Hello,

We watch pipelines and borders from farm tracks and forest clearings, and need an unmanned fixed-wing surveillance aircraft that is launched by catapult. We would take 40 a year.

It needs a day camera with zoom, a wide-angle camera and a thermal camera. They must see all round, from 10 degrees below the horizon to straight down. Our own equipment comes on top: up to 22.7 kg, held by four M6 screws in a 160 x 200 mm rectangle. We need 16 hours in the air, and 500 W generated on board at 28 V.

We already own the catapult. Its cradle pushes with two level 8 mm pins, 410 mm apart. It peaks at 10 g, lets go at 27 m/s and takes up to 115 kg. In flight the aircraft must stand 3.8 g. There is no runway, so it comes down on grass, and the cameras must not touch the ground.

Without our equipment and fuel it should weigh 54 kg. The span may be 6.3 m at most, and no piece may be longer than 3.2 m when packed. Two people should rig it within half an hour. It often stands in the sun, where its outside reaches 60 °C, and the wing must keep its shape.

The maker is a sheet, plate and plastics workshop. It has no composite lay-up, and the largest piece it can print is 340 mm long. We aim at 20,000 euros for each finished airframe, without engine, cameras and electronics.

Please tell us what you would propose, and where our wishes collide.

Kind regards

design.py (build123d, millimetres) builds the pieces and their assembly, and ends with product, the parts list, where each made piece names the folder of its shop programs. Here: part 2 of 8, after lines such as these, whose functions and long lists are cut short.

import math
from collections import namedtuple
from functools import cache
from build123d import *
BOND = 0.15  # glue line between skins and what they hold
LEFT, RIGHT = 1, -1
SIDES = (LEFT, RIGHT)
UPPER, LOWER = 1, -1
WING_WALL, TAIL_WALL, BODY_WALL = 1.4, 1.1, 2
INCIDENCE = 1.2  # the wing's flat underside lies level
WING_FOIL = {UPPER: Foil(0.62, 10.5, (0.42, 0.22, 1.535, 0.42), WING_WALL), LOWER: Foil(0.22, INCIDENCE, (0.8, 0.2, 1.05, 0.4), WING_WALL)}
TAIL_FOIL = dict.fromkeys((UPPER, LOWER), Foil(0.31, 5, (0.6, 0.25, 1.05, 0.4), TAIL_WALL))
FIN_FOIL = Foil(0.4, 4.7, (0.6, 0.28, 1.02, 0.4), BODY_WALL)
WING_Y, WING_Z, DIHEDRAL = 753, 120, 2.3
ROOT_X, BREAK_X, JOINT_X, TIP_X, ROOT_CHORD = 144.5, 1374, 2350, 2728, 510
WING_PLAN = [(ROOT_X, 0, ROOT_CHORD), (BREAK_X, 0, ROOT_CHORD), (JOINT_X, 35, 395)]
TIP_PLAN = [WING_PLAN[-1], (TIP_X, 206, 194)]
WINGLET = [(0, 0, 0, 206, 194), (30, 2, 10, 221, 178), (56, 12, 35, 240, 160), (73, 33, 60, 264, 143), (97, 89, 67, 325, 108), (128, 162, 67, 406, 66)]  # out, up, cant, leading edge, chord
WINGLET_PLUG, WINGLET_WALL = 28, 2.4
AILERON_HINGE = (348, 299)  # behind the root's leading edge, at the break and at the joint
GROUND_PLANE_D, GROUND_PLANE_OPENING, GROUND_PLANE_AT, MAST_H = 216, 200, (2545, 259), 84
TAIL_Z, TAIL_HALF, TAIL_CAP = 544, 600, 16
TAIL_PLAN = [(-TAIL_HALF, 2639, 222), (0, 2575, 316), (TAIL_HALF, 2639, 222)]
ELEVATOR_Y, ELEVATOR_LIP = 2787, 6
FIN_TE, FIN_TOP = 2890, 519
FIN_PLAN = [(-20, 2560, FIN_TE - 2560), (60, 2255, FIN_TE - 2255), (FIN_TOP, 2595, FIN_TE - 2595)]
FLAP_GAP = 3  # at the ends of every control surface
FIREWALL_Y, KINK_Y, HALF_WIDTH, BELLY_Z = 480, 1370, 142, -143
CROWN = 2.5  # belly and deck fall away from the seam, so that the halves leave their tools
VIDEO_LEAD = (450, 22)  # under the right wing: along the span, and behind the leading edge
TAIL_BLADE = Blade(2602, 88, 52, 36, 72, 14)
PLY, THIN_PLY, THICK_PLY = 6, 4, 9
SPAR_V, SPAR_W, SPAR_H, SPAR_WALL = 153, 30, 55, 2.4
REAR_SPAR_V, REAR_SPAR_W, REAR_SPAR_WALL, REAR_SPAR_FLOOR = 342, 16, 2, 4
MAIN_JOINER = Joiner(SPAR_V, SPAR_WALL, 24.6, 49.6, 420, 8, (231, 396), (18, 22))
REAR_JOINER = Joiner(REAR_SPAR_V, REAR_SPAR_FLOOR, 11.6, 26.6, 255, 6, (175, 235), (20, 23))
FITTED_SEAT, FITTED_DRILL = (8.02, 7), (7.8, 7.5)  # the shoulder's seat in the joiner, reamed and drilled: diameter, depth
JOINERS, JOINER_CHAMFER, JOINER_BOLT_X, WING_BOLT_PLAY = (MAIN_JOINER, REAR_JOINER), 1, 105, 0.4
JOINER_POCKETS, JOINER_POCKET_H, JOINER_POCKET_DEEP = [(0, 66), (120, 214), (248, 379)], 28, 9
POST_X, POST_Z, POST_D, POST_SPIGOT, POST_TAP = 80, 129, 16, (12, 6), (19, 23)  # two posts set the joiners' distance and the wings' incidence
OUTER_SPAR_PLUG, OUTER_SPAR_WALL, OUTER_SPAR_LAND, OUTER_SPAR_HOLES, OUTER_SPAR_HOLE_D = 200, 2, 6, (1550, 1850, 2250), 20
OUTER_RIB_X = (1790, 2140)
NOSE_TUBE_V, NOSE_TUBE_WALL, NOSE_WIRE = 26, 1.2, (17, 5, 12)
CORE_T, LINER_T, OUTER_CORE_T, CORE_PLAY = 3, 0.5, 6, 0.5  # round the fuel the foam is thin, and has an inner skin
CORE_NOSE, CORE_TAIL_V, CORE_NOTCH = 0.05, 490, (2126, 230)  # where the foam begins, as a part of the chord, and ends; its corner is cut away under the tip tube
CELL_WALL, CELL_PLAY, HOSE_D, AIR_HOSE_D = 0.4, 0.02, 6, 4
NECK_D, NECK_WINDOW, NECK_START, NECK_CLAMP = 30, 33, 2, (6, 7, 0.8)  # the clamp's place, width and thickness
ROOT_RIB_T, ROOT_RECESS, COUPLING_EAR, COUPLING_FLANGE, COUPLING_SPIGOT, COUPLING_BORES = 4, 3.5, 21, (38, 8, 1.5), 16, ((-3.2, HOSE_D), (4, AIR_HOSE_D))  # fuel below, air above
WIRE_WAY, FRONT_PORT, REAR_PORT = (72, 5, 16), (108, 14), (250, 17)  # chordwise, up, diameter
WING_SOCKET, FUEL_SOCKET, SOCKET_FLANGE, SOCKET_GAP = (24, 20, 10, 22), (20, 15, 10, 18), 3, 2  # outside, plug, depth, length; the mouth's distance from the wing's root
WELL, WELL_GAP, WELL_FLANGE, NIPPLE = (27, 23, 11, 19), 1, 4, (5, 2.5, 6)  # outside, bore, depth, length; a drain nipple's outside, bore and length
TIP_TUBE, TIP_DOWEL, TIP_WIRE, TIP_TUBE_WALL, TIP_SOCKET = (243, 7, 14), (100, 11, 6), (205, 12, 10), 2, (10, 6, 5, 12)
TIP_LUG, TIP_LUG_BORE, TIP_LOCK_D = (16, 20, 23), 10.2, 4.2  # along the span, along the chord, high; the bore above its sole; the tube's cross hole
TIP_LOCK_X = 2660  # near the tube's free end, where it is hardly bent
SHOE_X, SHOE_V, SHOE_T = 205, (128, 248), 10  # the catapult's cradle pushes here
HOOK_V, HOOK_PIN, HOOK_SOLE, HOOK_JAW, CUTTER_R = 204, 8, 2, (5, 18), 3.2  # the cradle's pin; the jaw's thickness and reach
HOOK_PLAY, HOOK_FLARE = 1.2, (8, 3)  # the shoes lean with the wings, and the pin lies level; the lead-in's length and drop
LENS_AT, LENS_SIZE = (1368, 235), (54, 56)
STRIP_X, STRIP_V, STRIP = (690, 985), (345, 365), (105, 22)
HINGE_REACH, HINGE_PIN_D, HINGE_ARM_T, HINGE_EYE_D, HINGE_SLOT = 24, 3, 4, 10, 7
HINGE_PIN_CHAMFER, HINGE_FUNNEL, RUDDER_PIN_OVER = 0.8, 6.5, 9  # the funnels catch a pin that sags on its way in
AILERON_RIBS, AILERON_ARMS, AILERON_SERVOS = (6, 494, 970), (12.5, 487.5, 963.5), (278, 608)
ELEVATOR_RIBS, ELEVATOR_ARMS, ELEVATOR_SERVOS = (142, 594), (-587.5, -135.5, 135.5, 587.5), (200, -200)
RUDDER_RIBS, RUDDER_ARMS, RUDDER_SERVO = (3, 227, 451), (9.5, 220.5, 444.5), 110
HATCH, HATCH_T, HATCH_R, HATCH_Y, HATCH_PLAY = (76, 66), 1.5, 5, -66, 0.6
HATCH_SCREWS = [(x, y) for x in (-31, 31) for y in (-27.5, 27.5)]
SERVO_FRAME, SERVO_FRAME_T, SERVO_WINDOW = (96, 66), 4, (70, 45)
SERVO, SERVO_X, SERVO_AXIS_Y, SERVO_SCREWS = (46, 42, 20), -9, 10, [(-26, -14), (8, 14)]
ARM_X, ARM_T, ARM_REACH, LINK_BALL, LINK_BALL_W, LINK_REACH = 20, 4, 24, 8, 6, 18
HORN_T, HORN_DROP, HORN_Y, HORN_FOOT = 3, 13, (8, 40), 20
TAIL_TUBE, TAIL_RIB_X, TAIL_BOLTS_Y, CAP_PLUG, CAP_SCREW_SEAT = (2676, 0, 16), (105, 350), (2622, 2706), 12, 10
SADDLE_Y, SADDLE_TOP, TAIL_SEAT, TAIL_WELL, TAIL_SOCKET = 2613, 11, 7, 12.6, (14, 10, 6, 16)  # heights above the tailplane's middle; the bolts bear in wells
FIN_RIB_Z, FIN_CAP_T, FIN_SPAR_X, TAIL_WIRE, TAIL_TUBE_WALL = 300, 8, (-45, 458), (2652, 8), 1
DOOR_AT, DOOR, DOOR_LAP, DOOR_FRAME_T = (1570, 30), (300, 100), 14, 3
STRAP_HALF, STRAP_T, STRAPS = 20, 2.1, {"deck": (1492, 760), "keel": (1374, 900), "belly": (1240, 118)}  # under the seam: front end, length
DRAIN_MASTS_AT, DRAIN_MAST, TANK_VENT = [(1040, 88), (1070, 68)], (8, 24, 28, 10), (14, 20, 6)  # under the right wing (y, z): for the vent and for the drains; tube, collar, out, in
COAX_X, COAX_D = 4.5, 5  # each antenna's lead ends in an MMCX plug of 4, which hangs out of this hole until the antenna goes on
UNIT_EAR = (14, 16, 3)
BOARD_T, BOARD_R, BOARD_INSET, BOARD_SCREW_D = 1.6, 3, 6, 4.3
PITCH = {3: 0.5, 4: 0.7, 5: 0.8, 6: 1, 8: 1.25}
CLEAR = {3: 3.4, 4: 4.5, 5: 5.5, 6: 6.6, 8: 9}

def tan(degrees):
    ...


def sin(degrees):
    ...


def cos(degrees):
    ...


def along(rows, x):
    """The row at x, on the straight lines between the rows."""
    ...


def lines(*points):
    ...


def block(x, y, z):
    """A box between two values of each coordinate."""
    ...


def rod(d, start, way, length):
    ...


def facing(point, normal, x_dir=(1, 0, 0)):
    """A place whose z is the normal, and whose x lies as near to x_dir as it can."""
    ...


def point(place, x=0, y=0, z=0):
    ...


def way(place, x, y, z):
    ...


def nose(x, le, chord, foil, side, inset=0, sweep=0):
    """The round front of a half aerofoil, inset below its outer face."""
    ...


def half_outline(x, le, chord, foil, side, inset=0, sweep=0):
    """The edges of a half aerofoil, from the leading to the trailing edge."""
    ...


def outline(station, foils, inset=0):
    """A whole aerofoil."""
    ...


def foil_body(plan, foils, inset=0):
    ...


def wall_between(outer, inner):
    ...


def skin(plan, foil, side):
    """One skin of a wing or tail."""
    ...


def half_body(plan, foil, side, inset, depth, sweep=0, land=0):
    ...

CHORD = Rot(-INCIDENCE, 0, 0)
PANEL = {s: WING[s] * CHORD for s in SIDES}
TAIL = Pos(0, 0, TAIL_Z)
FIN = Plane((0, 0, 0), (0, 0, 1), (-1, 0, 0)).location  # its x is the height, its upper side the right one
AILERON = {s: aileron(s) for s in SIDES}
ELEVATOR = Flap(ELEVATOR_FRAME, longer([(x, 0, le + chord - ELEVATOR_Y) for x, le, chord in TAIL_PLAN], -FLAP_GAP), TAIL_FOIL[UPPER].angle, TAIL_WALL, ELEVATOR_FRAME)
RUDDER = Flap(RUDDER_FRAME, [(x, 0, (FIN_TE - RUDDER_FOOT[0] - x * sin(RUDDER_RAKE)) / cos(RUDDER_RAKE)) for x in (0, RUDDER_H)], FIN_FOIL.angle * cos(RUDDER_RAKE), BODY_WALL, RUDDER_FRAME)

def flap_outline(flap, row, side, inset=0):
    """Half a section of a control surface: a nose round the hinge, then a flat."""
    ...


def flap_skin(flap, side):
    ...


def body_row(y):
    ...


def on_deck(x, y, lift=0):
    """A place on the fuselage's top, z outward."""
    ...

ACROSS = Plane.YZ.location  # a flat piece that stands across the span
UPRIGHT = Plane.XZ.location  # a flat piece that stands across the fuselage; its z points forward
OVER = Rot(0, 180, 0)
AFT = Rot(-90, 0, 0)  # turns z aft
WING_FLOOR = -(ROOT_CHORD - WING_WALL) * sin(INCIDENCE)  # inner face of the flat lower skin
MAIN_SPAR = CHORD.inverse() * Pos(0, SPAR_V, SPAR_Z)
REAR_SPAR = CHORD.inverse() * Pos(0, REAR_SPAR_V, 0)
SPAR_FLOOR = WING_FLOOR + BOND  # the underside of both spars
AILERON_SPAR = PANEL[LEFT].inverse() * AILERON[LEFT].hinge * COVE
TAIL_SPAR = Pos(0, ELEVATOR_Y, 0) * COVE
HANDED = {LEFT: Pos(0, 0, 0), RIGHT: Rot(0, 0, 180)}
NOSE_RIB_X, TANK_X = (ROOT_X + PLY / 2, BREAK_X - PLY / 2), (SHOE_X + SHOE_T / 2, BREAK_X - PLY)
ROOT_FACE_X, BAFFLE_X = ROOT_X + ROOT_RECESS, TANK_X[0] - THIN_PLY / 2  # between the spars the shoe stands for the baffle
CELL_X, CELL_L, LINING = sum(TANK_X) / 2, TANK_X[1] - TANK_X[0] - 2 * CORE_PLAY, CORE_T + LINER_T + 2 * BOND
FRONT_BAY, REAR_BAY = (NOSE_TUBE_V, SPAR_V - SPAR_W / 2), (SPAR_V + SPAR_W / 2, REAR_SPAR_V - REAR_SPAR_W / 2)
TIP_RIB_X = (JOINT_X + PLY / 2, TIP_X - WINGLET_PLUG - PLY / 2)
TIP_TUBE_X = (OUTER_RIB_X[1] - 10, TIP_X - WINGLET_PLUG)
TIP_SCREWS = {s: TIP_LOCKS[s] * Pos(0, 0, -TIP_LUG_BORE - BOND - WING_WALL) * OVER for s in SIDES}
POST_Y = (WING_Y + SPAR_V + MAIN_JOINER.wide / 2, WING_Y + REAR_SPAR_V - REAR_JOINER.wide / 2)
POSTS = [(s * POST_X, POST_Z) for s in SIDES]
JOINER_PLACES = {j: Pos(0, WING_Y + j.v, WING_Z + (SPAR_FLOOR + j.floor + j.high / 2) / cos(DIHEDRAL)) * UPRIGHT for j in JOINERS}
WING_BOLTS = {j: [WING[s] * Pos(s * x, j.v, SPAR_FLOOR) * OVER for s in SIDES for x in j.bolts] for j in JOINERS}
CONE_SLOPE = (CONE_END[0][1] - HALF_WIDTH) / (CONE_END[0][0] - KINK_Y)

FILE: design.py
def on_belly(y, x=0):
    """A place under the fuselage, z outward and y aft."""
    side = math.copysign(tan(CROWN), x) if x else 0
    return facing((x, y, body_row(y)[2] + abs(x) * tan(CROWN)), (side, body_row(y + 1)[2] - body_row(y)[2], -1), (-1, 0, 0))


def on_side(hand, y, z):
    """A place on the tail cone's side, z outward and x aft."""
    return facing((hand * body_row(y)[1], y, z), (hand, -CONE_SLOPE, 0), (0, 1, 0))


def polar(d, count, start=0):
    return [(d / 2 * cos(start + 360 * k / count), d / 2 * sin(start + 360 * k / count)) for k in range(count)]


def corners(size, inset):
    return [(s * (size[0] / 2 - inset), t * (size[1] / 2 - inset)) for s in SIDES for t in SIDES]


def unit_screws(size):
    return [(s * (size[0] + UNIT_EAR[0]) / 2, 0) for s in SIDES]


def board_holes(size):
    """A long board has a third pair of posts in its middle."""
    return corners(size, BOARD_INSET) + [(0, s * (size[1] / 2 - BOARD_INSET)) for s in SIDES if size[0] > 150]


def on_hinge(flap, x):
    """The place on the hinge line at a station of the control surface."""
    return flap.hinge * Pos(math.copysign(math.hypot(x, along(flap.rows, x)[1]), x), 0, 0)


def servo_place(flap, frame, plan, foil, side, x, hand):
    """On the inner face of a flat skin, abreast of the hinge: x along it, y aft, z inward. hand: the side of the servo's arm."""
    hinge = on_hinge(flap, x)
    span = (frame.inverse() * hinge).position.X
    edge = [point(frame, s, le + chord - foil.wall, 0) for s, le, chord in (along(plan, span + k) for k in (0, 1))]
    aft = way(frame, 0, cos(foil.angle), -side * sin(foil.angle))
    inward = (edge[1] - edge[0]).cross(aft).normalized() * -side
    foot = hinge.position - inward * ((hinge.position - edge[0]).dot(inward) - 0.1)
    across = way(hinge, 1, 0, 0)
    across *= math.copysign(1, inward.cross(across).dot(aft))
    place = facing(foot, inward, across)
    return place, (hand if way(place, 1, 0, 0).dot(way(frame, 1, 0, 0)) > 0 else -hand), foil.wall


def mirrored(plan):
    return [(-x, *rest) for x, *rest in plan[::-1]]


SPAN_PLAN = {LEFT: WING_PLAN, RIGHT: mirrored(WING_PLAN)}
SERVO_BAYS = [*(servo_place(AILERON[s], PANEL[s], SPAN_PLAN[s], WING_FOIL[LOWER], LOWER, x, s) for s in SIDES for x in AILERON_SERVOS),
              *(servo_place(ELEVATOR, TAIL, TAIL_PLAN, TAIL_FOIL[LOWER], LOWER, x, s) for x, s in zip(ELEVATOR_SERVOS, SIDES)),
              servo_place(RUDDER, FIN, FIN_PLAN, FIN_FOIL, UPPER, RUDDER_SERVO, 1)]
HATCHES = [p * Pos(0, HATCH_Y, -HATCH_T / 2) * (OVER if hand < 0 else Pos()) for p, hand, _ in SERVO_BAYS]
SERVOS = [p * Pos(0, HATCH_Y, SERVO[2] / 2) * (OVER if hand < 0 else Pos()) for p, hand, _ in SERVO_BAYS]
SERVO_ARMS = [p * Pos(hand * ARM_X, HATCH_Y + SERVO_AXIS_Y, SERVO[2] / 2) * HANDED[hand] for p, hand, _ in SERVO_BAYS]
ARM_BALLS = [p * Pos((ARM_T + LINK_BALL_W) / 2, 0, -ARM_REACH) * ACROSS for p in SERVO_ARMS]
HORNS = [p * Pos(hand * (ARM_X + (ARM_T - HORN_T) / 2), 0, -wall - 0.2) for p, hand, wall in SERVO_BAYS]
HORN_BALLS = [p * Pos(hand * (HORN_T + LINK_BALL_W) / 2, 0, -HORN_DROP) * HANDED[hand] * ACROSS for p, (_, hand, _) in zip(HORNS, SERVO_BAYS)]
LINKS = [facing(a.position, b.position - a.position, way(a, 0, 0, 1)) for pair in zip(ARM_BALLS, HORN_BALLS) for a, b in (pair, pair[::-1])]
HINGE_ARMS = [on_hinge(flap, x) for flap, arms in ((AILERON[LEFT], AILERON_ARMS), (AILERON[RIGHT], AILERON_ARMS), (ELEVATOR, ELEVATOR_ARMS), (RUDDER, RUDDER_ARMS)) for x in arms]
WING_PORTS = [(*WIRE_WAY[:2], WING_SOCKET[0]), *((*port, WELL[0] + 0.1) for port in (FRONT_PORT, REAR_PORT))]
KEEL_BLADE = facing((0, TAIL_BLADE.y, -82.85), (0, 0.04, -1), (-1, 0, 0))
DRAIN_MASTS = [facing((-HALF_WIDTH - 0.05, *at), (-1, 0, 0), (0, 1, 0)) for at in DRAIN_MASTS_AT]
DOOR_PLACE = on_side(RIGHT, *DOOR_AT)
STRAP_PLACES = {name: (on_deck(0, y) if name == "deck" else on_belly(y)) * Pos(0, 0, -BODY_WALL - BOND) for name, (y, _) in STRAPS.items()}


# ---------------------------------------------------------------- flat shapes and small helpers


def hole_at(place, d, depth):
    """What a drill takes out, from a place's origin against its z."""
    return rod(d, place.position, way(place, 0, 0, -1), depth)


def rounded(points, radius):
    """A face through corners, all rounded."""
    face = Face(Wire.make_polygon([(*p, 0) for p in points]))
    return face.fillet_2d(radius, face.vertices()) if radius else face


def rounded_box(x, y, radius):
    return rounded([(x[0], y[0]), (x[1], y[0]), (x[1], y[1]), (x[0], y[1])], radius)


def disc(x, y, d):
    return Face(Wire.make_circle(d / 2, Plane((x, y, 0))))


def prism(face, z0, z1):
    return Solid.extrude(face.moved(Pos(0, 0, z0)), (0, 0, z1 - z0))


def plate(shape, thickness, cuts=(), holes=(), lift=0):
    """A flat piece about z = lift: its outline, less windows, less holes (x, y, d)."""
    with BuildPart() as part:
        with BuildSketch(Plane.XY.offset(lift)):
            add(shape)
            for cut in cuts:
                add(cut, mode=Mode.SUBTRACT)
            for x, y, d in holes:
                with Locations((x, y)):
                    Circle(d / 2, mode=Mode.SUBTRACT)
        extrude(amount=thickness / 2, both=True)
    return part.part


def turned(*profile):
    """A round piece about z, from the corners (diameter, z) of its section."""
    with BuildPart() as part:
        with BuildSketch(Plane.XZ):
            add(rounded([(d / 2, z) for d, z in profile], 0))
        revolve(axis=Axis.Z)
    return part.part


def ring(bore, outside, height):
    return turned((bore, 0), (outside, 0), (outside, height), (bore, height))


def crossing(spar, x, thickness, pick):
    """Where a spar's face cuts across a rib."""
    normal, origin = way(spar, 0, 1, 0), spar.position
    return [(pick(origin.Y - (normal.X * (x + t - origin.X) + normal.Z * (w - origin.Z)) / normal.Y for t in (-thickness / 2, thickness / 2)), w) for w in (-90, 90)]


def rib(plan, foils, x, thickness, front=None, rear=None, holes=(), sweep=0, lining=0):
    """A rib inside the skins and their lining, between the faces of two spars."""
    (_, le, chord), gap = along(plan, x + thickness / 2), BOND + lining
    halves = [half_outline(0, le, chord, foils[side], side, foils[side].wall + gap, sweep)[0] for side in (UPPER, LOWER)]
    end = le + chord - (4 + 2 * lining) / (tan(foils[UPPER].angle) + tan(foils[LOWER].angle)) - foils[UPPER].wall
    tails = [(0, end, side * ((le + chord - foils[side].wall - end) * tan(foils[side].angle) - BOND - lining / cos(foils[side].angle))) for side in (UPPER, LOWER)]
    section = Face(Plane.YZ.to_local_coords(Wire([halves[0], *lines(halves[0] @ 1, *tails, halves[1] @ 1), halves[1]])))
    ahead = [rounded([*crossing(front, x, thickness, max), (le - 1, 90), (le - 1, -90)], 0)] if front else []
    behind = [rounded([(le + chord, -90), (le + chord, 90), *crossing(rear, x, thickness, min)[::-1]], 0)] if rear else []
    return plate(section, thickness, ahead + behind, holes)


def flap_rib(flap, x):
    """A rib of a control surface, with the bore for the hinge pin."""
    hinge, te = along(flap.rows, x - PLY / 2)[1], along(flap.rows, x + PLY / 2)[2]
    front = flap_outline(flap, (0, hinge, te), UPPER, flap.wall + BOND)[0]
    (_, y0, _), (_, y1, z1) = front @ 0, front @ 1
    end = y1 + (z1 - 1.5) / tan(flap.angle)
    section = Wire([Edge.make_three_point_arc((y1, z1), (y0, 0), (y1, -z1)), *lines((y1, -z1), (end, -1.5), (end, 1.5), (y1, z1))])
    with BuildPart() as part:
        add(plate(Face(section), PLY))
        add([hole_at(flap_rib_bore(flap, x) * Pos(0, 0, 1), HINGE_PIN_D + 0.1, 2 * PLY), funnel(flap_rib_bore(flap, x))], mode=Mode.SUBTRACT)
    return part.part


def flap_rib_bore(flap, x):
    """Where the pin enters a rib."""
    return (flap.frame * Pos(x, 0, 0) * ACROSS).inverse() * on_hinge(flap, x) * ACROSS * Pos(0, 0, PLY / 2)


def funnel(place):
    """A countersink that leads the hinge pin in."""
    r = HINGE_FUNNEL / 2
    return Solid.make_cone(1, r + 1, r, Plane(place * Pos(0, 0, 1 - r)))


def cove_spar(flap, stations, arms, holes=()):
    """The spar ahead of a control surface, with a slot for each hinge arm."""
    half = [(x, (along(flap.rows, x)[2] - along(flap.rows, x)[1] - flap.wall + HINGE_REACH) * tan(flap.angle) - BOND) for x in stations]
    slots = [(flap.hinge.inverse() * on_hinge(flap, x)).position.X for x in arms]
    w, h = HINGE_ARM_T / 2 + BOND, HINGE_EYE_D / 2 + 0.1
    return plate(rounded([*[(x, -z) for x, z in half], *half[::-1]], 0), PLY, [rounded_box((x - w, x + w), (-h, h), 0) for x in slots], holes)


def hinge_slots(flap, arms):
    return [rounded_box((x - HINGE_SLOT / 2, x + HINGE_SLOT / 2), (along(flap.rows, x)[1] - 30, along(flap.rows, x)[1] + 1), 3.4) for x in arms]


def hatch_opening(frame, bay):
    """The opening for a servo hatch, as the router sees it."""
    place = frame.inverse() * bay[0] * Pos(0, HATCH_Y, -bay[2] / 2)
    across = way(place, 1, 0, 0)
    w, h = (size / 2 + HATCH_PLAY for size in HATCH)
    return rounded_box((-w, w), (-h, h), HATCH_R + HATCH_PLAY).moved(Pos(place.position.X, place.position.Y) * Rot(0, 0, math.degrees(math.atan2(across.Y, across.X))))


def trimmed(shell, cuts):
    """A formed skin less what the router cuts out along z."""
    with BuildPart() as part:
        add(shell)
        for cut in cuts:
            add(prism(cut, -80, 80), mode=Mode.SUBTRACT)
    return part.part


def tube(d, wall, length):
    return ring(d - 2 * wall, d, length)


def hinge_pin(flap, over=0):
    """Pointed at both ends. In place it is shut in between the fixed pieces at the ends of its surface."""
    a, b = (on_hinge(flap, row[0]).position for row in (flap.rows[0], flap.rows[-1]))
    with BuildPart() as part:
        Cylinder(HINGE_PIN_D / 2, round((b - a).length) + over, align=(Align.CENTER, Align.CENTER, Align.MIN))
        chamfer(part.edges().filter_by(GeomType.CIRCLE), HINGE_PIN_CHAMFER)
    return part.part


# ---------------------------------------------------------------- wing
# The wing's skins are sandwiches: every panel between spars is backed with rigid closed-cell foam, so that it stays smooth at 3.8 g and 40 K above its bonding temperature together
# A launch at 10 g swings each wing aft with 1570 N m, which the two joiners take as 8.3 kN of pull and push, on two bolts each; the rear ones are fitted, and bear with 145 MPa


def wing_cuts(hand, side):
    """The aileron's bay; below also the servo hatches, the shoe's slot, and the holes for the wing bolts and, on the right, for the video antenna's lead."""
    lip = [(x, v - (8 if side == UPPER else 10.5)) for x, v in zip((BREAK_X + 0.5, JOINT_X), AILERON_HINGE)]
    bay = [lip[0], along(lip, JOINT_X + 20), (JOINT_X + 20, ROOT_CHORD + 20), (lip[0][0], ROOT_CHORD + 20)]
    cuts = [rounded([(hand * x, y) for x, y in bay[::hand]], 3.2)]
    if side == LOWER:
        cuts += [hatch_opening(PANEL[hand], bay) for bay in SERVO_BAYS[1 - hand:3 - hand]]
        chordwise = lambda v: point(CHORD.inverse(), 0, v, WING_FLOOR).Y
        holes = [(x, j.v, d) for j, d in zip(JOINERS, (25, 17.5)) for x in j.bolts]
        cuts += [disc(hand * x, chordwise(v), d) for x, v, d in holes]
        cuts += [rounded_box([hand * SHOE_X + s * (SHOE_T / 2 + BOND) for s in (-1, 1)], (chordwise(SHOE_V[0] - 4), chordwise(SHOE_V[1] + 7)), CUTTER_R)]
        cuts += [disc(hand * VIDEO_LEAD[0], VIDEO_LEAD[1], COAX_D)] * (hand == RIGHT)
    return cuts


def wing_skin(hand, side):
    return trimmed(skin(SPAN_PLAN[hand], WING_FOIL[side], side), wing_cuts(hand, side))


TIP_OPENING = disc(*GROUND_PLANE_AT, GROUND_PLANE_OPENING)


def tip_plan(hand):
    return TIP_PLAN if hand == LEFT else mirrored(TIP_PLAN)


def tip_skin(hand, side):
    with BuildPart() as part:
        add(skin(tip_plan(hand), WING_FOIL[side], side))
        if side == LOWER:
            add(hole_at(TIP_SCREWS[hand] * Pos(0, 0, 2), CLEAR[4], 6), mode=Mode.SUBTRACT)
        elif hand == LEFT:
            add(prism(TIP_OPENING, 1, 60), mode=Mode.SUBTRACT)
            rim = part.faces().filter_by(GeomType.CYLINDER)[0].edges().sort_by(SortBy.LENGTH)[1:]
            chamfer([max(pair, key=lambda edge: edge.center().Z) for pair in zip(rim[::2], rim[1::2])], 0.4)
    return part.part


def make_left_upper_skin():
    return wing_skin(LEFT, UPPER)


def make_left_lower_skin():
    return wing_skin(LEFT, LOWER)


def make_right_upper_skin():
    return wing_skin(RIGHT, UPPER)


def make_right_lower_skin():
    return wing_skin(RIGHT, LOWER)


def make_left_upper_tip_skin():
    return tip_skin(LEFT, UPPER)


def make_left_lower_tip_skin():
    return tip_skin(LEFT, LOWER)


def make_right_upper_tip_skin():
    return tip_skin(RIGHT, UPPER)


def make_right_lower_tip_skin():
    with BuildPart() as part:
        add(mirror(make_left_lower_tip_skin(), Plane.YZ, mode=Mode.PRIVATE))
    return part.part


@cache
def make_left_winglet():
    def sections(rows, inset=0, lift=0):
        return [outline((0, le, chord), WING_FOIL, inset).moved(Pos(out, 0, up) * Rot(0, -cant, 0) * Pos(0, 0, lift)) for out, up, cant, le, chord in rows]

    le, chord = WINGLET[0][3:]
    hollow = [(out, up, cant, le + 0.08 * chord, 0.64 * chord) for out, up, cant, le, chord in [(-WINGLET_PLUG - 1, *WINGLET[0][1:]), *WINGLET[:-1]]]
    with BuildPart() as part:
        add([Solid.make_loft(sections(WINGLET[:-2])), Solid.make_loft(sections(WINGLET[-3:]), ruled=True)])  # the bend, and the straight blade
        add(Solid.extrude(Face(sections(WINGLET[:1], WING_WALL + BOND)[0]), (-WINGLET_PLUG, 0, 0)) - block((-50, 0), (le + 0.85 * chord, le + chord), (-20, 20)))
        add(Solid.make_loft(sections(hollow, lift=WINGLET_WALL), ruled=True), mode=Mode.SUBTRACT)
    return part.part


def make_right_winglet():
    with BuildPart() as part:
        add(mirror(make_left_winglet(), Plane.YZ, mode=Mode.PRIVATE))
    return part.part


@cache
def mast_foot():
    top = foil_body(TIP_PLAN, WING_FOIL).find_intersection_points(Axis((*GROUND_PLANE_AT, 60), (0, 0, -1)))[0][0].Z
    return Pos(*GROUND_PLANE_AT, round(top + 3.5, 1))


def make_ground_plane():
    """The round panel let into the left tip, on a bonded lap. It carries the mast; its lining of copper foil isn't drawn"""
    layer = lambda inset, depth: half_body(TIP_PLAN, WING_FOIL[UPPER], UPPER, inset, depth)
    with BuildPart() as part:
        add(layer(-2.2, 5))
        add(prism(disc(*GROUND_PLANE_AT, GROUND_PLANE_D), 1, 60), mode=Mode.INTERSECT)
        add(hole_at(mast_foot(), 24, 6))
        add(layer(-0.15, 6) - prism(disc(*GROUND_PLANE_AT, GROUND_PLANE_OPENING - 1), -10, 60), mode=Mode.SUBTRACT)
        add(layer(2.4, 7), mode=Mode.SUBTRACT)
        add(hole_at(mast_foot(), COAX_D, 10), mode=Mode.SUBTRACT)
    return part.part


def make_main_spar():
    length = BREAK_X - ROOT_X
    with BuildPart() as part:
        with BuildSketch(Plane.YZ):
            Rectangle(SPAR_W, SPAR_H)
            Rectangle(SPAR_W - 2 * SPAR_WALL, SPAR_H - 2 * SPAR_WALL, mode=Mode.SUBTRACT)
        extrude(amount=length)
        add([rod(MAIN_JOINER.thread + WING_BOLT_PLAY, (x - ROOT_X, 0, -SPAR_H / 2), (0, 0, 1), 2 * SPAR_WALL) for x in MAIN_JOINER.bolts], mode=Mode.SUBTRACT)
    return part.part


def wing_depth(x, v, width):
    """Floor and ceiling of the wing's room, over a width along the chord, in the upright frame."""
    room = Face(outline((0, *along(WING_PLAN, x)[1:]), WING_FOIL, WING_WALL + BOND).moved(CHORD))
    cuts = [(room & Edge.make_line((0, v + t, -90), (0, v + t, 90))).edges()[0].bounding_box() for t in (-width / 2, width / 2)]
    return max(c.min.Z for c in cuts), min(c.max.Z for c in cuts)


def root_section(inset, end):
    """The root's section, inset, as far aft as a station."""
    noses = [nose(0, 0, ROOT_CHORD, WING_FOIL[side], side, inset) for side in (UPPER, LOWER)]
    end = max(end, (noses[0] @ 1).Y + 5)
    tails = [edge @ 1 + Vector(0, 1, -side * tan(WING_FOIL[side].angle)) * (end - (edge @ 1).Y) for side, edge in zip((UPPER, LOWER), noses)]
    return Wire([noses[0], *lines(noses[0] @ 1, *tails, noses[1] @ 1), noses[1]])


def wing_room(front, rear, inset=0, lining=0):
    """The inner panel's room between two stations of the chord, as (v, w) in the upright frame, less an inset all round and the skins' lining."""
    section = Face(Plane.YZ.to_local_coords(root_section(WING_WALL + BOND + inset + lining, rear + 5).moved(CHORD)))
    return (section & rounded_box((front + inset, rear - inset), (-90, 90), 0)).face()


def upright(v, w):
    """From the chord's frame to the upright one."""
    return tuple(point(CHORD, 0, v, w))[1:]


@cache
def outer_spar_rows():
    """Rows of (x, underside, top): the plug in the main spar, then the taper between the skins."""
    plug = [SPAR_FLOOR + SPAR_WALL + BOND + w for w in (0, MAIN_JOINER.high)]
    return [(BREAK_X - OUTER_SPAR_PLUG, *plug), (BREAK_X, *plug), *((x, *wing_depth(x, SPAR_V, MAIN_JOINER.wide)) for x in (BREAK_X + 60, JOINT_X - PLY))]


def outer_spar_band(x0, x1, inset=0, radius=0):
    rows = [along(outer_spar_rows(), x) for x in (x0, *(row[0] for row in outer_spar_rows() if x0 < row[0] < x1), x1)]
    face = rounded([*((x, low + inset) for x, low, _ in rows), *((x, high - inset) for x, _, high in rows[::-1])], 0)
    return face.fillet_2d(radius, [v for v in face.vertices() if not x0 + 1 < v.X < x1 - 1]) if radius else face


def outer_spar_pockets():
    """Between the lands at its ends, at the main spar's mouth and at the ribs."""
    half, (first, *_, last) = OUTER_SPAR_LAND / 2, (row[0] for row in outer_spar_rows())
    lands = (first + half, BREAK_X - half, *OUTER_RIB_X, last - half)
    return [outer_spar_band(a + half, b - half, OUTER_SPAR_WALL, 6.5) for a, b in zip(lands, lands[1:])]


def outer_spar_holes():
    return [(x, round(sum(along(outer_spar_rows(), x)[1:]) / 2), OUTER_SPAR_HOLE_D) for x in OUTER_SPAR_HOLES]


def make_outer_spar():
    """A tapered I-beam; its root is bonded into the main spar."""
    with BuildPart() as part:
        add(plate(outer_spar_band(BREAK_X - OUTER_SPAR_PLUG, JOINT_X - PLY), MAIN_JOINER.wide, holes=outer_spar_holes()))
        add([prism(pocket, s * OUTER_SPAR_WALL / 2, s * MAIN_JOINER.wide) for pocket in outer_spar_pockets() for s in SIDES], mode=Mode.SUBTRACT)
    return part.part


REAR_SPAR_L, NOSE_TUBE_L = TANK_X[1] - ROOT_X, TANK_X[1] - TANK_X[0] + THIN_PLY
REAR_SPAR_HOLES = [(REAR_SPAR_V, SPAR_FLOOR, s * (REAR_SPAR_L / 2 + ROOT_X - x)) for s in SIDES for x in REAR_JOINER.bolts]


def rear_spar_section(inset=0):
    return wing_room(REAR_SPAR_V - REAR_SPAR_W / 2, REAR_SPAR_V + REAR_SPAR_W / 2, inset)


def rear_spar_bore():
    """The floor is thicker than the other walls, for the wing bolts."""
    return (rear_spar_section(REAR_SPAR_WALL) & rounded_box((0, ROOT_CHORD), (SPAR_FLOOR + REAR_SPAR_FLOOR, 90), 0)).face()


def nose_tube_section(inset=0):
    return wing_room(-10, NOSE_TUBE_V, inset)


def make_rear_spar():
    """An extruded box between the skins, and the rear joiner's socket. It is reamed at both ends, to serve in either wing."""
    with BuildPart() as part:
        add(plate(rear_spar_section(), REAR_SPAR_L, [rear_spar_bore()]))
        add([rod(FITTED_SEAT[0], (v, w - 1, x), (0, 1, 0), REAR_SPAR_FLOOR + 2) for v, w, x in REAR_SPAR_HOLES], mode=Mode.SUBTRACT)
    return part.part


def make_aileron_spar():
    return cove_spar(AILERON[LEFT], (FLAP_GAP, AILERON[LEFT].rows[-1][0] + 4), AILERON_ARMS)


def nose_rib(thickness, holes, front=None):
    return rib(WING_PLAN, WING_FOIL, NOSE_RIB_X[0], thickness, front, MAIN_SPAR * Pos(0, -SPAR_W / 2, 0), holes)


def box_rib(thickness, holes):
    """Between the spars."""
    return rib(WING_PLAN, WING_FOIL, NOSE_RIB_X[0], thickness, MAIN_SPAR * Pos(0, SPAR_W / 2, 0), REAR_SPAR * Pos(0, -REAR_SPAR_W / 2, 0), holes)


def coupling_screws(port):
    return [(port[0] + s * COUPLING_EAR, port[1]) for s in SIDES]


def coupling_holes(port):
    """A window through which the rolled bladder passes, and the threads for its coupling."""
    return [(*port, NECK_WINDOW), *((v, w, 3) for v, w in coupling_screws(port))]


def make_root_nose_rib():
    return nose_rib(ROOT_RIB_T, [(*WIRE_WAY[:2], WIRE_WAY[2] + 0.2), *coupling_holes(FRONT_PORT)])


def make_nose_baffle():
    return nose_rib(THIN_PLY, [(*FRONT_PORT, NECK_WINDOW), (62, 14, 24)], CHORD.inverse() * Pos(0, NOSE_TUBE_V, 0))


def make_break_nose_rib():
    return nose_rib(PLY, [NOSE_WIRE])


def make_wire_conduit():
    """An extruded D in the leading edge: it laps the seam between the skins, and takes the wing's cables past the fuel.
    In the right wing the video antenna's lead leaves through the hole in its floor; in the left one the skin shuts that"""
    with BuildPart() as part:
        add(plate(nose_tube_section(), NOSE_TUBE_L, [nose_tube_section(NOSE_TUBE_WALL)]))
        add(rod(COAX_D, (VIDEO_LEAD[1], -20, TANK_X[1] - NOSE_TUBE_L / 2 - VIDEO_LEAD[0]), (0, 1, 0), 20), mode=Mode.SUBTRACT)
    return part.part


def fuel_cell(bay, port, hand):
    """One bladder fills a whole bay, and has no joint but its neck, at the root. Rolled up, it is drawn out there and pushed back in.
    Its slosh baffles, and the air tube that runs inside it to a float valve at the high end, aren't drawn"""
    end, inboard = (*upright(*port), hand * (CELL_WALL - CELL_L / 2)), (0, 0, -hand)
    neck = CELL_X - CELL_L / 2 + CELL_WALL - ROOT_FACE_X - NECK_START
    with BuildPart() as part:
        add([plate(wing_room(*bay, CELL_PLAY, LINING), CELL_L), rod(NECK_D, end, inboard, neck)])
        add([plate(wing_room(*bay, CELL_PLAY + CELL_WALL, LINING), CELL_L - 2 * CELL_WALL), rod(NECK_D - 2 * CELL_WALL, end, inboard, neck)], mode=Mode.SUBTRACT)
    return part.part

def make_left_front_fuel_cell():
    return fuel_cell(FRONT_BAY, FRONT_PORT, LEFT)


def make_right_front_fuel_cell():
    return fuel_cell(FRONT_BAY, FRONT_PORT, RIGHT)


def make_left_rear_fuel_cell():
    return fuel_cell(REAR_BAY, REAR_PORT, LEFT)


def make_right_rear_fuel_cell():
    return fuel_cell(REAR_BAY, REAR_PORT, RIGHT)


# A sheet that lies inside a wing skin. ends: (x, front edge, rear edge) in the chord's frame; inset: of its outer face, below the skin's
Layer = namedtuple("Layer", "side ends inset thick")


def layer_line(layer, end, inset, count=12):
    """Points across one end of a layer, inset below the skin's outside, each with the way that the skin runs there."""
    x, front, rear = end
    skin_line = Wire(half_outline(x, *along(WING_PLAN, abs(x))[1:], WING_FOIL[layer.side], layer.side)[:2])
    a, b = (skin_line.param_at_point(skin_line.intersect(Plane.XZ.offset(-v)).vertices()[0]) for v in (front, rear))
    places = [(skin_line @ t, skin_line % t) for t in (a + (b - a) * k / count for k in range(count + 1))]
    return [(at + Vector(0, run.Z, -run.Y) * layer.side * inset, run) for at, run in places]


def layer_body(layer):
    def section(end):
        outer, inner = ([Edge.make_spline([at for at, _ in layer_line(layer, end, layer.inset + deep)], parameters=list(range(13)))] for deep in (0, layer.thick))
        return wall_between(outer, inner)

    with BuildPart() as part:
        add(Solid.make_loft([section(end) for end in layer.ends], ruled=True))
    return part.part


def tank_layer(bay, side, liner=False):
    """About the middle of the bay, so that it serves in either wing."""
    edges = [v + s * 3 * CORE_PLAY - WING_FLOOR * tan(INCIDENCE) * (side == LOWER) - 0.5 * (side == UPPER) for v, s in zip(bay, SIDES)]
    return Layer(side, [(s * CELL_L / 2, *edges) for s in (-1, 1)], WING_WALL + BOND + liner * (CORE_T + BOND), LINER_T if liner else CORE_T)


def cove_v(x):
    """The front face of the aileron's spar."""
    return crossing(AILERON_SPAR, x, 0, min)[0][0] / 2 + crossing(AILERON_SPAR, x, 0, min)[1][0] / 2


OUTER_CORE_X = (BREAK_X + CORE_PLAY, JOINT_X - PLY - CORE_PLAY)


def outer_layer(hand, side, ahead):
    """In the outer panel, ahead of its spar or behind it."""
    spar = MAIN_JOINER.wide / 2 + 4 * CORE_PLAY
    edges = lambda x, le, chord: (le + CORE_NOSE * chord, SPAR_V - spar) if ahead else (SPAR_V + spar, cove_v(x) - 6 * CORE_PLAY)
    return Layer(side, [(hand * x, *edges(*along(WING_PLAN, x))) for x in OUTER_CORE_X[::hand]], WING_WALL + BOND, OUTER_CORE_T)


def make_front_upper_core():
    return layer_body(tank_layer(FRONT_BAY, UPPER))


def make_front_lower_core():
    return layer_body(tank_layer(FRONT_BAY, LOWER))


def make_rear_upper_core():
    return layer_body(tank_layer(REAR_BAY, UPPER))


def make_front_upper_liner():
    return layer_body(tank_layer(FRONT_BAY, UPPER, liner=True))


def make_front_lower_liner():
    return layer_body(tank_layer(FRONT_BAY, LOWER, liner=True))


def make_rear_upper_liner():
    return layer_body(tank_layer(REAR_BAY, UPPER, liner=True))


def rear_floor(thickness):
    return plate(centred((CELL_L, REAR_BAY[1] - REAR_BAY[0] - 2 * CORE_PLAY), 0), thickness, lift=thickness / 2)


def make_rear_lower_core():
    return rear_floor(CORE_T)


def make_rear_lower_liner():
    return rear_floor(LINER_T)


TRAILING_CORE_X = (ROOT_X + PLY + CORE_PLAY, TANK_X[1] - CORE_PLAY)


def trailing_section():
    return wing_room(REAR_SPAR_V + REAR_SPAR_W / 2 + BOND, CORE_TAIL_V)


def make_trailing_core():
    """A wedge of foam fills the wing behind the rear spar."""
    return plate(trailing_section(), TRAILING_CORE_X[1] - TRAILING_CORE_X[0])


def make_left_upper_nose_core():
    return layer_body(outer_layer(LEFT, UPPER, True))


def make_right_upper_nose_core():
    return layer_body(outer_layer(RIGHT, UPPER, True))


def make_left_lower_nose_core():
    return layer_body(outer_layer(LEFT, LOWER, True))


def make_right_lower_nose_core():
    return layer_body(outer_layer(RIGHT, LOWER, True))


def make_left_upper_box_core():
    return layer_body(outer_layer(LEFT, UPPER, False))


def make_right_upper_box_core():
    return layer_body(outer_layer(RIGHT, UPPER, False))


BOX_CORES = [bay[0] * Pos(0, 0, OUTER_CORE_T / 2 + 0.05) * turn for bay, turn in zip(SERVO_BAYS[:4:2], (Pos(), OVER))]


def make_lower_box_core():
    """Flat, and cut away round the servo frames; the right one is the left one turned over."""
    (x0, front, rear), (x1, _, _) = outer_layer(LEFT, LOWER, False).ends
    notch_x, notch_v = CORE_NOTCH
    edge = [(x0, front), (x1, front), (x1, notch_v), (notch_x, notch_v), (notch_x, cove_v(notch_x) - CORE_PLAY), (x0, cove_v(x0) - CORE_PLAY)]
    local = BOX_CORES[0].inverse()
    frames = [centred([size + 4 * CORE_PLAY for size in (SERVO_FRAME[0], 2 * SERVO_FRAME[1])], 4).moved(Pos(point(local * bay[0]).X, HATCH_Y + SERVO_FRAME[1] / 2)) for bay in SERVO_BAYS[:2]]
    return plate(rounded([tuple(point(local * PANEL[LEFT], x, v))[:2] for x, v in edge], 0), OUTER_CORE_T, frames)


def make_root_rib():
    return box_rib(ROOT_RIB_T, coupling_holes(REAR_PORT))


def make_root_tail_rib():
    return rib(WING_PLAN, WING_FOIL, NOSE_RIB_X[0], PLY, REAR_SPAR * Pos(0, REAR_SPAR_W / 2, 0))


def make_break_rib():
    return rib(WING_PLAN, WING_FOIL, NOSE_RIB_X[0], PLY, MAIN_SPAR * Pos(0, SPAR_W / 2, 0))


def outer_rib(x, holes, lining=OUTER_CORE_T + BOND):
    return rib(WING_PLAN, WING_FOIL, x, THIN_PLY, MAIN_SPAR * Pos(0, MAIN_JOINER.wide / 2, 0), AILERON_SPAR, holes, lining=lining)


def make_middle_rib():
    return outer_rib(OUTER_RIB_X[0], [(200, 19, 20), (250, 17, 16)])


def make_outer_rib():
    """Under the tip tube it stands on the skin."""
    holes = [(200, 17, 18), (*TIP_TUBE[:2], TIP_TUBE[2] + 0.2)]
    with BuildPart() as part:
        add(outer_rib(OUTER_RIB_X[1], holes))
        add(outer_rib(OUTER_RIB_X[1], holes, 0) & block((CORE_NOTCH[1] + 2 * CORE_PLAY, ROOT_CHORD), (WING_FLOOR, TIP_TUBE[1]), (-PLY, PLY)))
    return part.part


TIP_JOINT_HOLES = [(v, w, d + 0.2) for v, w, d in (TIP_TUBE, TIP_DOWEL, TIP_WIRE)]


def make_end_rib():
    return rib(WING_PLAN, WING_FOIL, JOINT_X - PLY / 2, PLY, rear=AILERON_SPAR, holes=TIP_JOINT_HOLES)


def make_tip_root_rib():
    return rib(TIP_PLAN, WING_FOIL, TIP_RIB_X[0], PLY, holes=TIP_JOINT_HOLES)


def make_tip_end_rib():
    return rib(TIP_PLAN, WING_FOIL, TIP_RIB_X[1], PLY, holes=TIP_JOINT_HOLES[:1])


def make_tip_tube():
    """Bonded in the wing; the tip slides onto it, and the tip's screw pins it."""
    with BuildPart() as part:
        add(tube(TIP_TUBE[2], TIP_TUBE_WALL, TIP_TUBE_X[1] - TIP_TUBE_X[0]))
        add(rod(TIP_LOCK_D, (0, -TIP_TUBE[2], TIP_LOCK_X - TIP_TUBE_X[0]), (0, 1, 0), 2 * TIP_TUBE[2]), mode=Mode.SUBTRACT)
    return part.part


def make_tip_lug():
    """Bonded in the tip. The screw passes through the tube into the thread above it. z runs along the bore."""
    length, wide, high = TIP_LUG
    with BuildPart() as part:
        with Locations((0, high / 2 - TIP_LUG_BORE)):
            Box(wide, high, length)
        Hole((TIP_TUBE[2] + 0.1) / 2)
        chamfer(part.edges().filter_by(GeomType.CIRCLE), 0.5)
        add([rod(CLEAR[4], (0, 0, 0), (0, -1, 0), high), rod(4, (0, 0, 0), (0, 1, 0), high)], mode=Mode.SUBTRACT)
    return part.part


def joiner_pockets():
    h, (_, first), *arms = JOINER_POCKET_H / 2, *JOINER_POCKETS
    return [rounded_box((-first, first), (1 - h, h + 1), 7), *(rounded_box(sorted(s * x for x in span), (-h, h), 7).moved(Rot(0, 0, s * DIHEDRAL)) for s in SIDES for span in arms)]


def joiner_outline(joiner):
    h, lead = joiner.high / 2, 4
    arm = [point(Rot(0, 0, DIHEDRAL), x, y) for x, y in ((joiner.half - 3 * lead, -h), (joiner.half, lead - h), (joiner.half, h - lead), (joiner.half - 3 * lead, h))]
    face = rounded([(0, -h / cos(DIHEDRAL)), *[(p.X, p.Y) for p in arm], (0, h / cos(DIHEDRAL)), *[(-p.X, p.Y) for p in arm[::-1]]], 0)
    return face.fillet_2d(200, [v for v in face.vertices() if abs(v.X) < 1])


def joiner_taps(joiner):
    return [JOINER_PLACES[joiner].inverse() * bolt * Pos(0, 0, -joiner.floor) for bolt in WING_BOLTS[joiner]]


def fitted_seat():
    """Reamed, and ending in the drill's point."""
    (d, deep), (drill, drilled) = FITTED_SEAT, FITTED_DRILL
    return turned((0, 0), (0, -drilled - 0.3 * drill), (drill, -drilled), (drill, -deep), (d, -deep), (d, 0))


def joiner_seats(joiner):
    """Where the posts' spigots enter, z outward."""
    return [JOINER_PLACES[joiner].inverse() * Pos(x, POST_Y[joiner == REAR_JOINER], z) * (AFT if joiner == MAIN_JOINER else UPRIGHT) for x, z in POSTS]


def joiner_holes(joiner):
    clamps = [(s * JOINER_BOLT_X, JOINER_BOLT_X * tan(DIHEDRAL), CLEAR[8]) for s in SIDES if joiner == MAIN_JOINER]
    return clamps + [(seat.position.X, seat.position.Y, CLEAR[6]) for seat in joiner_seats(joiner)]


SPIGOT_SEAT = (POST_SPIGOT[0] + 0.03, POST_SPIGOT[1] + 0.5)


def joiner_bar(joiner, pockets=()):
    """A beam with the dihedral in it, chamfered all round, with a lead-in at each end."""
    with BuildPart() as part:
        add(plate(joiner_outline(joiner), joiner.wide))
        chamfer(part.faces().filter_by(Plane.XY).edges(), JOINER_CHAMFER)
        cuts = [prism(pocket, s * joiner.wide, s * (joiner.wide / 2 - JOINER_POCKET_DEEP)) for pocket in pockets for s in SIDES]
        cuts += [rod(d, (x, y, -joiner.wide), (0, 0, 1), 2 * joiner.wide) for x, y, d in joiner_holes(joiner)] + [hole_at(seat, *SPIGOT_SEAT) for seat in joiner_seats(joiner)]
        cuts += [hole_at(tap, d, deep) for tap in joiner_taps(joiner) for d, deep in zip((joiner.thread, round(joiner.thread - PITCH[joiner.thread], 1)), joiner.tap)]
        cuts += [fitted_seat().moved(tap) for tap in joiner_taps(joiner) if joiner == REAR_JOINER]
        for cut in cuts:
            add(cut, mode=Mode.SUBTRACT)
    return part.part


def make_wing_joiner():
    return joiner_bar(MAIN_JOINER, joiner_pockets())


def make_rear_joiner():
    return joiner_bar(REAR_JOINER)


def make_joiner_post():
    """z = 0 is its front shoulder."""
    length, (d, spigot), (tapped, drilled) = POST_Y[1] - POST_Y[0], POST_SPIGOT, POST_TAP
    half = [(0, drilled - spigot), (5, drilled - spigot), (5, tapped - spigot), (6, tapped - spigot), (6, -spigot), (d - 1, -spigot), (d, 0.5 - spigot), (d, 0), (POST_D, 0)]
    return turned(*half, *[(w, length - z) for w, z in half[::-1]])


def shoe_outline():
    """Seen from the side: a rib between the spars, whose sole reaches under the main spar and through the skin. The hook opens aft."""
    (front, rear), (jaw, reach), heel = SHOE_V, HOOK_JAW, SPAR_V + SPAR_W / 2
    sole = WING_FLOOR - WING_WALL - HOOK_SOLE
    slot, (lead, drop) = HOOK_PIN + HOOK_PLAY, HOOK_FLARE
    pin, low, mouth = sole - slot / 2, sole - slot - jaw, HOOK_V + reach
    with BuildSketch() as shoe:
        add(wing_room(heel, REAR_SPAR_V - REAR_SPAR_W / 2))
        Polygon((front, SPAR_FLOOR), (front, sole), (heel + 8, low), (mouth, low), (mouth, sole), (rear, sole), (rear, SPAR_FLOOR + 1), (heel + 1, SPAR_FLOOR + 1), (heel + 1, SPAR_FLOOR), align=None)
        with Locations((mouth, pin)):
            SlotCenterToCenter(2 * reach, slot, mode=Mode.SUBTRACT)
        Polygon((mouth - lead, sole - slot), (mouth, sole - slot - drop), (mouth, sole - slot), align=None, mode=Mode.SUBTRACT)
        fillet(shoe.vertices().sort_by_distance((rear, SPAR_FLOOR))[0], CUTTER_R)
        with Locations((heel, SPAR_FLOOR + CUTTER_R)):
            Circle(CUTTER_R, mode=Mode.SUBTRACT)
    return shoe.sketch.face()


SHOE_HOLES = [(*upright(v, w), d) for v, w, d in ((*REAR_PORT, NECK_WINDOW), (208, 24, 22), (298, 18, 26))]


def make_launch_shoe():
    """The cradle's pin pushes on the hook with 5 kN, and the rib bears straight on the main spar."""
    return plate(shoe_outline(), SHOE_T, holes=SHOE_HOLES)


def make_access_plate():
    """Bonded on, like the cover strips; no opening is cut behind them"""
    return plate(rounded_box(*[(-size / 2, size / 2) for size in LENS_SIZE], 4), 1)


def make_cover_strip():
    return plate(rounded_box(*[(-size / 2, size / 2) for size in STRIP], 6), 1)


def make_aileron_skin_a():
    return trimmed(flap_skin(AILERON[LEFT], UPPER), hinge_slots(AILERON[LEFT], AILERON_ARMS))


def make_aileron_skin_b():
    return trimmed(flap_skin(AILERON[LEFT], LOWER), hinge_slots(AILERON[LEFT], AILERON_ARMS))


def make_aileron_inner_rib():
    return flap_rib(AILERON[LEFT], AILERON_RIBS[0])


def make_aileron_middle_rib():
    return flap_rib(AILERON[LEFT], AILERON_RIBS[1])


def make_aileron_outer_rib():
    return flap_rib(AILERON[LEFT], AILERON_RIBS[2])


def make_aileron_inner_horn_rib():
    return flap_rib(AILERON[LEFT], AILERON_SERVOS[0] + ARM_X)


def make_aileron_outer_horn_rib():
    return flap_rib(AILERON[LEFT], AILERON_SERVOS[1] + ARM_X)


def make_aileron_pin():
    return hinge_pin(AILERON[LEFT])


# ---------------------------------------------------------------- hinges and servo bays


def make_hinge_arm():
    """Goes through the spar from the front, and stops on its shoulders."""
    r, shoulder = HINGE_EYE_D / 2, -HINGE_REACH - PLY
    edge = Wire([Edge.make_three_point_arc((0, -r), (r, 0), (0, r)), *lines((0, r), (shoulder, r), (shoulder, r + 2.5), (shoulder - 8, r + 2.5), (shoulder - 8, -r - 2.5), (shoulder, -r - 2.5), (shoulder, -r), (0, -r))])
    with BuildPart() as part:
        add(plate(Face(edge), HINGE_ARM_T, holes=[(0, 0, HINGE_PIN_D + 0.1)]))
        add(funnel(Pos(0, 0, HINGE_ARM_T / 2)), mode=Mode.SUBTRACT)
    return part.part


def centred(size, radius):
    return rounded_box(*[(-s / 2, s / 2) for s in size[:2]], radius)


def make_servo_frame():
    return plate(centred(SERVO_FRAME, 3), SERVO_FRAME_T, [centred(SERVO_WINDOW, 3)], [(x, y, 3) for x, y in HATCH_SCREWS])


def make_servo_hatch():
    slot = centred((ARM_T + 3, 28), 3).moved(Pos(ARM_X, SERVO_AXIS_Y))
    return plate(centred(HATCH, HATCH_R), HATCH_T, [slot], [(x, y, CLEAR[3]) for x, y in HATCH_SCREWS + SERVO_SCREWS])


def horn_web():
    """Seen from the side, below the bend: it leans forward, so that its eye lies under the hinge."""
    r, top = 5, -2 * HORN_T
    eye = Edge.make_three_point_arc((-r * cos(35), -HORN_DROP + r * sin(35)), (-r * sin(45), -HORN_DROP - r * cos(45)), (r * sin(15), -HORN_DROP - r * cos(15)))
    return Face(Wire([eye, *lines(eye @ 1, (HORN_Y[1], top - 3), (HORN_Y[1], top), (HORN_Y[0], top), (HORN_Y[0], top - 1), (0, top - 1), eye @ 0)]))


def make_control_horn():
    """A bent angle: its foot is bonded under the control surface."""
    t = HORN_T
    with BuildPart() as part:
        with BuildSketch(Plane.XZ.offset(-HORN_Y[0])):
            with BuildLine():
                FilletPolyline((HORN_FOOT, -t / 2), (0, -t / 2), (0, -2 * t - 0.5), radius=1.5 * t)
            trace(line_width=t)
        extrude(amount=HORN_Y[0] - HORN_Y[1])
        add(prism(horn_web(), -t / 2, t / 2).moved(ACROSS))
        add(rod(3, (-t, 0, -HORN_DROP), (1, 0, 0), 2 * t), mode=Mode.SUBTRACT)
    return part.part


def make_servo_case():
    with BuildPart() as part:
        with Locations((SERVO_X, 0, 0)):
            Box(*SERVO)
        fillet(part.edges().filter_by(Axis.X), 2)
        add(rod(14, (0, SERVO_AXIS_Y, 0), (1, 0, 0), ARM_X - ARM_T / 2 - 1))
        add(rod(6.05, (8, SERVO_AXIS_Y, 0), (1, 0, 0), 12), mode=Mode.SUBTRACT)
        for x, y in SERVO_SCREWS:
            for s in SIDES:
                add(rod(3, (x, y, s * SERVO[2] / 2), (0, 0, -s), 5.5), mode=Mode.SUBTRACT)
    return part.part


def make_servo_output():
    """The output shaft with its arm."""
    with BuildPart() as part:
        with BuildSketch(Plane.YZ):
            Circle(6.5)
            with Locations((0, -ARM_REACH)):
                Circle(4.5)
            Polygon((-4.5, -ARM_REACH), (4.5, -ARM_REACH), (5, 0), (-5, 0), align=None)
            with Locations((0, -ARM_REACH)):
                Circle(1.5, mode=Mode.SUBTRACT)
        extrude(amount=ARM_T / 2, both=True)
        add(rod(6, (0, 0, 0), (-1, 0, 0), ARM_X - 8.05))
    return part.part


def make_link_socket():
    with BuildPart() as part:
        Cylinder(5.5, 4, rotation=(0, 90, 0))
        add(rod(5.2, (0, 0, 4.6), (0, 0, 1), LINK_REACH - 4.6))
        Sphere(LINK_BALL / 2 + 0.03, mode=Mode.SUBTRACT)
        add(rod(3, (0, 0, LINK_REACH), (0, 0, -1), 10), mode=Mode.SUBTRACT)
    return part.part


def make_link_ball():
    with BuildPart() as part:
        Sphere(LINK_BALL / 2)
        Box(LINK_BALL + 1, LINK_BALL + 1, LINK_BALL_W, mode=Mode.INTERSECT)
        Hole(1.52)
    return part.part


# ---------------------------------------------------------------- tail

TAIL_CUT = ELEVATOR_Y - ELEVATOR_LIP


def saddle_outline(grown=0):
    """The fin's section, from behind the pitot tube to the tailplane's spar."""
    section = Face(outline(FIN_PLAN[-1], dict.fromkeys(SIDES, FIN_FOIL), -grown).moved(Pos(0, 0, -FIN_TOP) * FIN))
    face = (section & rounded_box((-50, 50), (SADDLE_Y - grown, TAIL_SPAR.position.Y + grown), 0)).face()
    return face.fillet_2d(CUTTER_R + grown, [v for v in face.vertices() if not SADDLE_Y + 1 < v.Y < TAIL_SPAR.position.Y - 1])


def tail_cuts(side):
    if side == UPPER:
        return [disc(0, y, TAIL_WELL) for y in TAIL_BOLTS_Y] + [disc(0, *TAIL_WIRE)]
    return [saddle_outline(BOND)] + [hatch_opening(TAIL, bay) for bay in SERVO_BAYS[4:6]]


def tail_skin(side):
    return trimmed(skin(TAIL_PLAN, TAIL_FOIL[side], side), [rounded_box((-2 * TAIL_HALF, 2 * TAIL_HALF), (TAIL_CUT, FIN_TE + 50), 0), *tail_cuts(side)])


def make_upper_tail_skin():
    return tail_skin(UPPER)


def make_lower_tail_skin():
    return tail_skin(LOWER)


def make_tail_spar():
    return cove_spar(ELEVATOR, (-TAIL_HALF, 0, TAIL_HALF), ELEVATOR_ARMS)


def make_tail_tube():
    return tube(TAIL_TUBE[2], TAIL_TUBE_WALL, 2 * TAIL_HALF)


def tail_rib(x):
    return rib(TAIL_PLAN, TAIL_FOIL, x, THIN_PLY, rear=TAIL_SPAR, holes=[(*TAIL_TUBE[:2], TAIL_TUBE[2] + 0.2), (TAIL_WIRE[0], 0, 12), (TAIL_TUBE[0] + 44, 0, 14)])


def make_inner_tail_rib():
    return tail_rib(TAIL_RIB_X[0])


def make_outer_tail_rib():
    return tail_rib(TAIL_RIB_X[1])


def make_tail_cap():
    """Closes the tailplane's tip. A screw shuts the hole through which the elevator's pin is drifted out."""
    x, le, chord = TAIL_PLAN[-1]
    with BuildPart() as part:
        add(Solid.make_loft([outline((x + out, le + back, chord - back - 1.5 * out / TAIL_CAP), TAIL_FOIL).transform_geometry(Matrix([[1, 0, 0, 0], [0, 1, 0, 0], [0, 0, thin, 0]])) for out, back, thin in ((0, 0, 1), (0.6 * TAIL_CAP, 4, 0.86), (TAIL_CAP, 20, 0.3))]))
        add(Solid.extrude(Face(outline(TAIL_PLAN[-1], TAIL_FOIL, TAIL_WALL + BOND)), (-CAP_PLUG, 0, 0)) & block((0, x), (le, TAIL_SPAR.position.Y - 12), (-30, 30)))
        add(rod(TAIL_TUBE[2] + 0.4, (x, *TAIL_TUBE[:2]), (-1, 0, 0), CAP_PLUG), mode=Mode.SUBTRACT)
        add([rod(HINGE_PIN_D + 0.4, (x, ELEVATOR_Y, 0), (1, 0, 0), TAIL_CAP), block((x + CAP_SCREW_SEAT, x + TAIL_CAP), (ELEVATOR_Y - 4.5, ELEVATOR_Y + 4.5), (-10, 10))], mode=Mode.SUBTRACT)
    return part.part


SADDLE_Z = (FIN_TOP - TAIL_Z, SADDLE_TOP)
SADDLE_BORES = [*((y, CLEAR[6]) for y in TAIL_BOLTS_Y), (TAIL_WIRE[0], TAIL_SOCKET[0] + 0.1)]
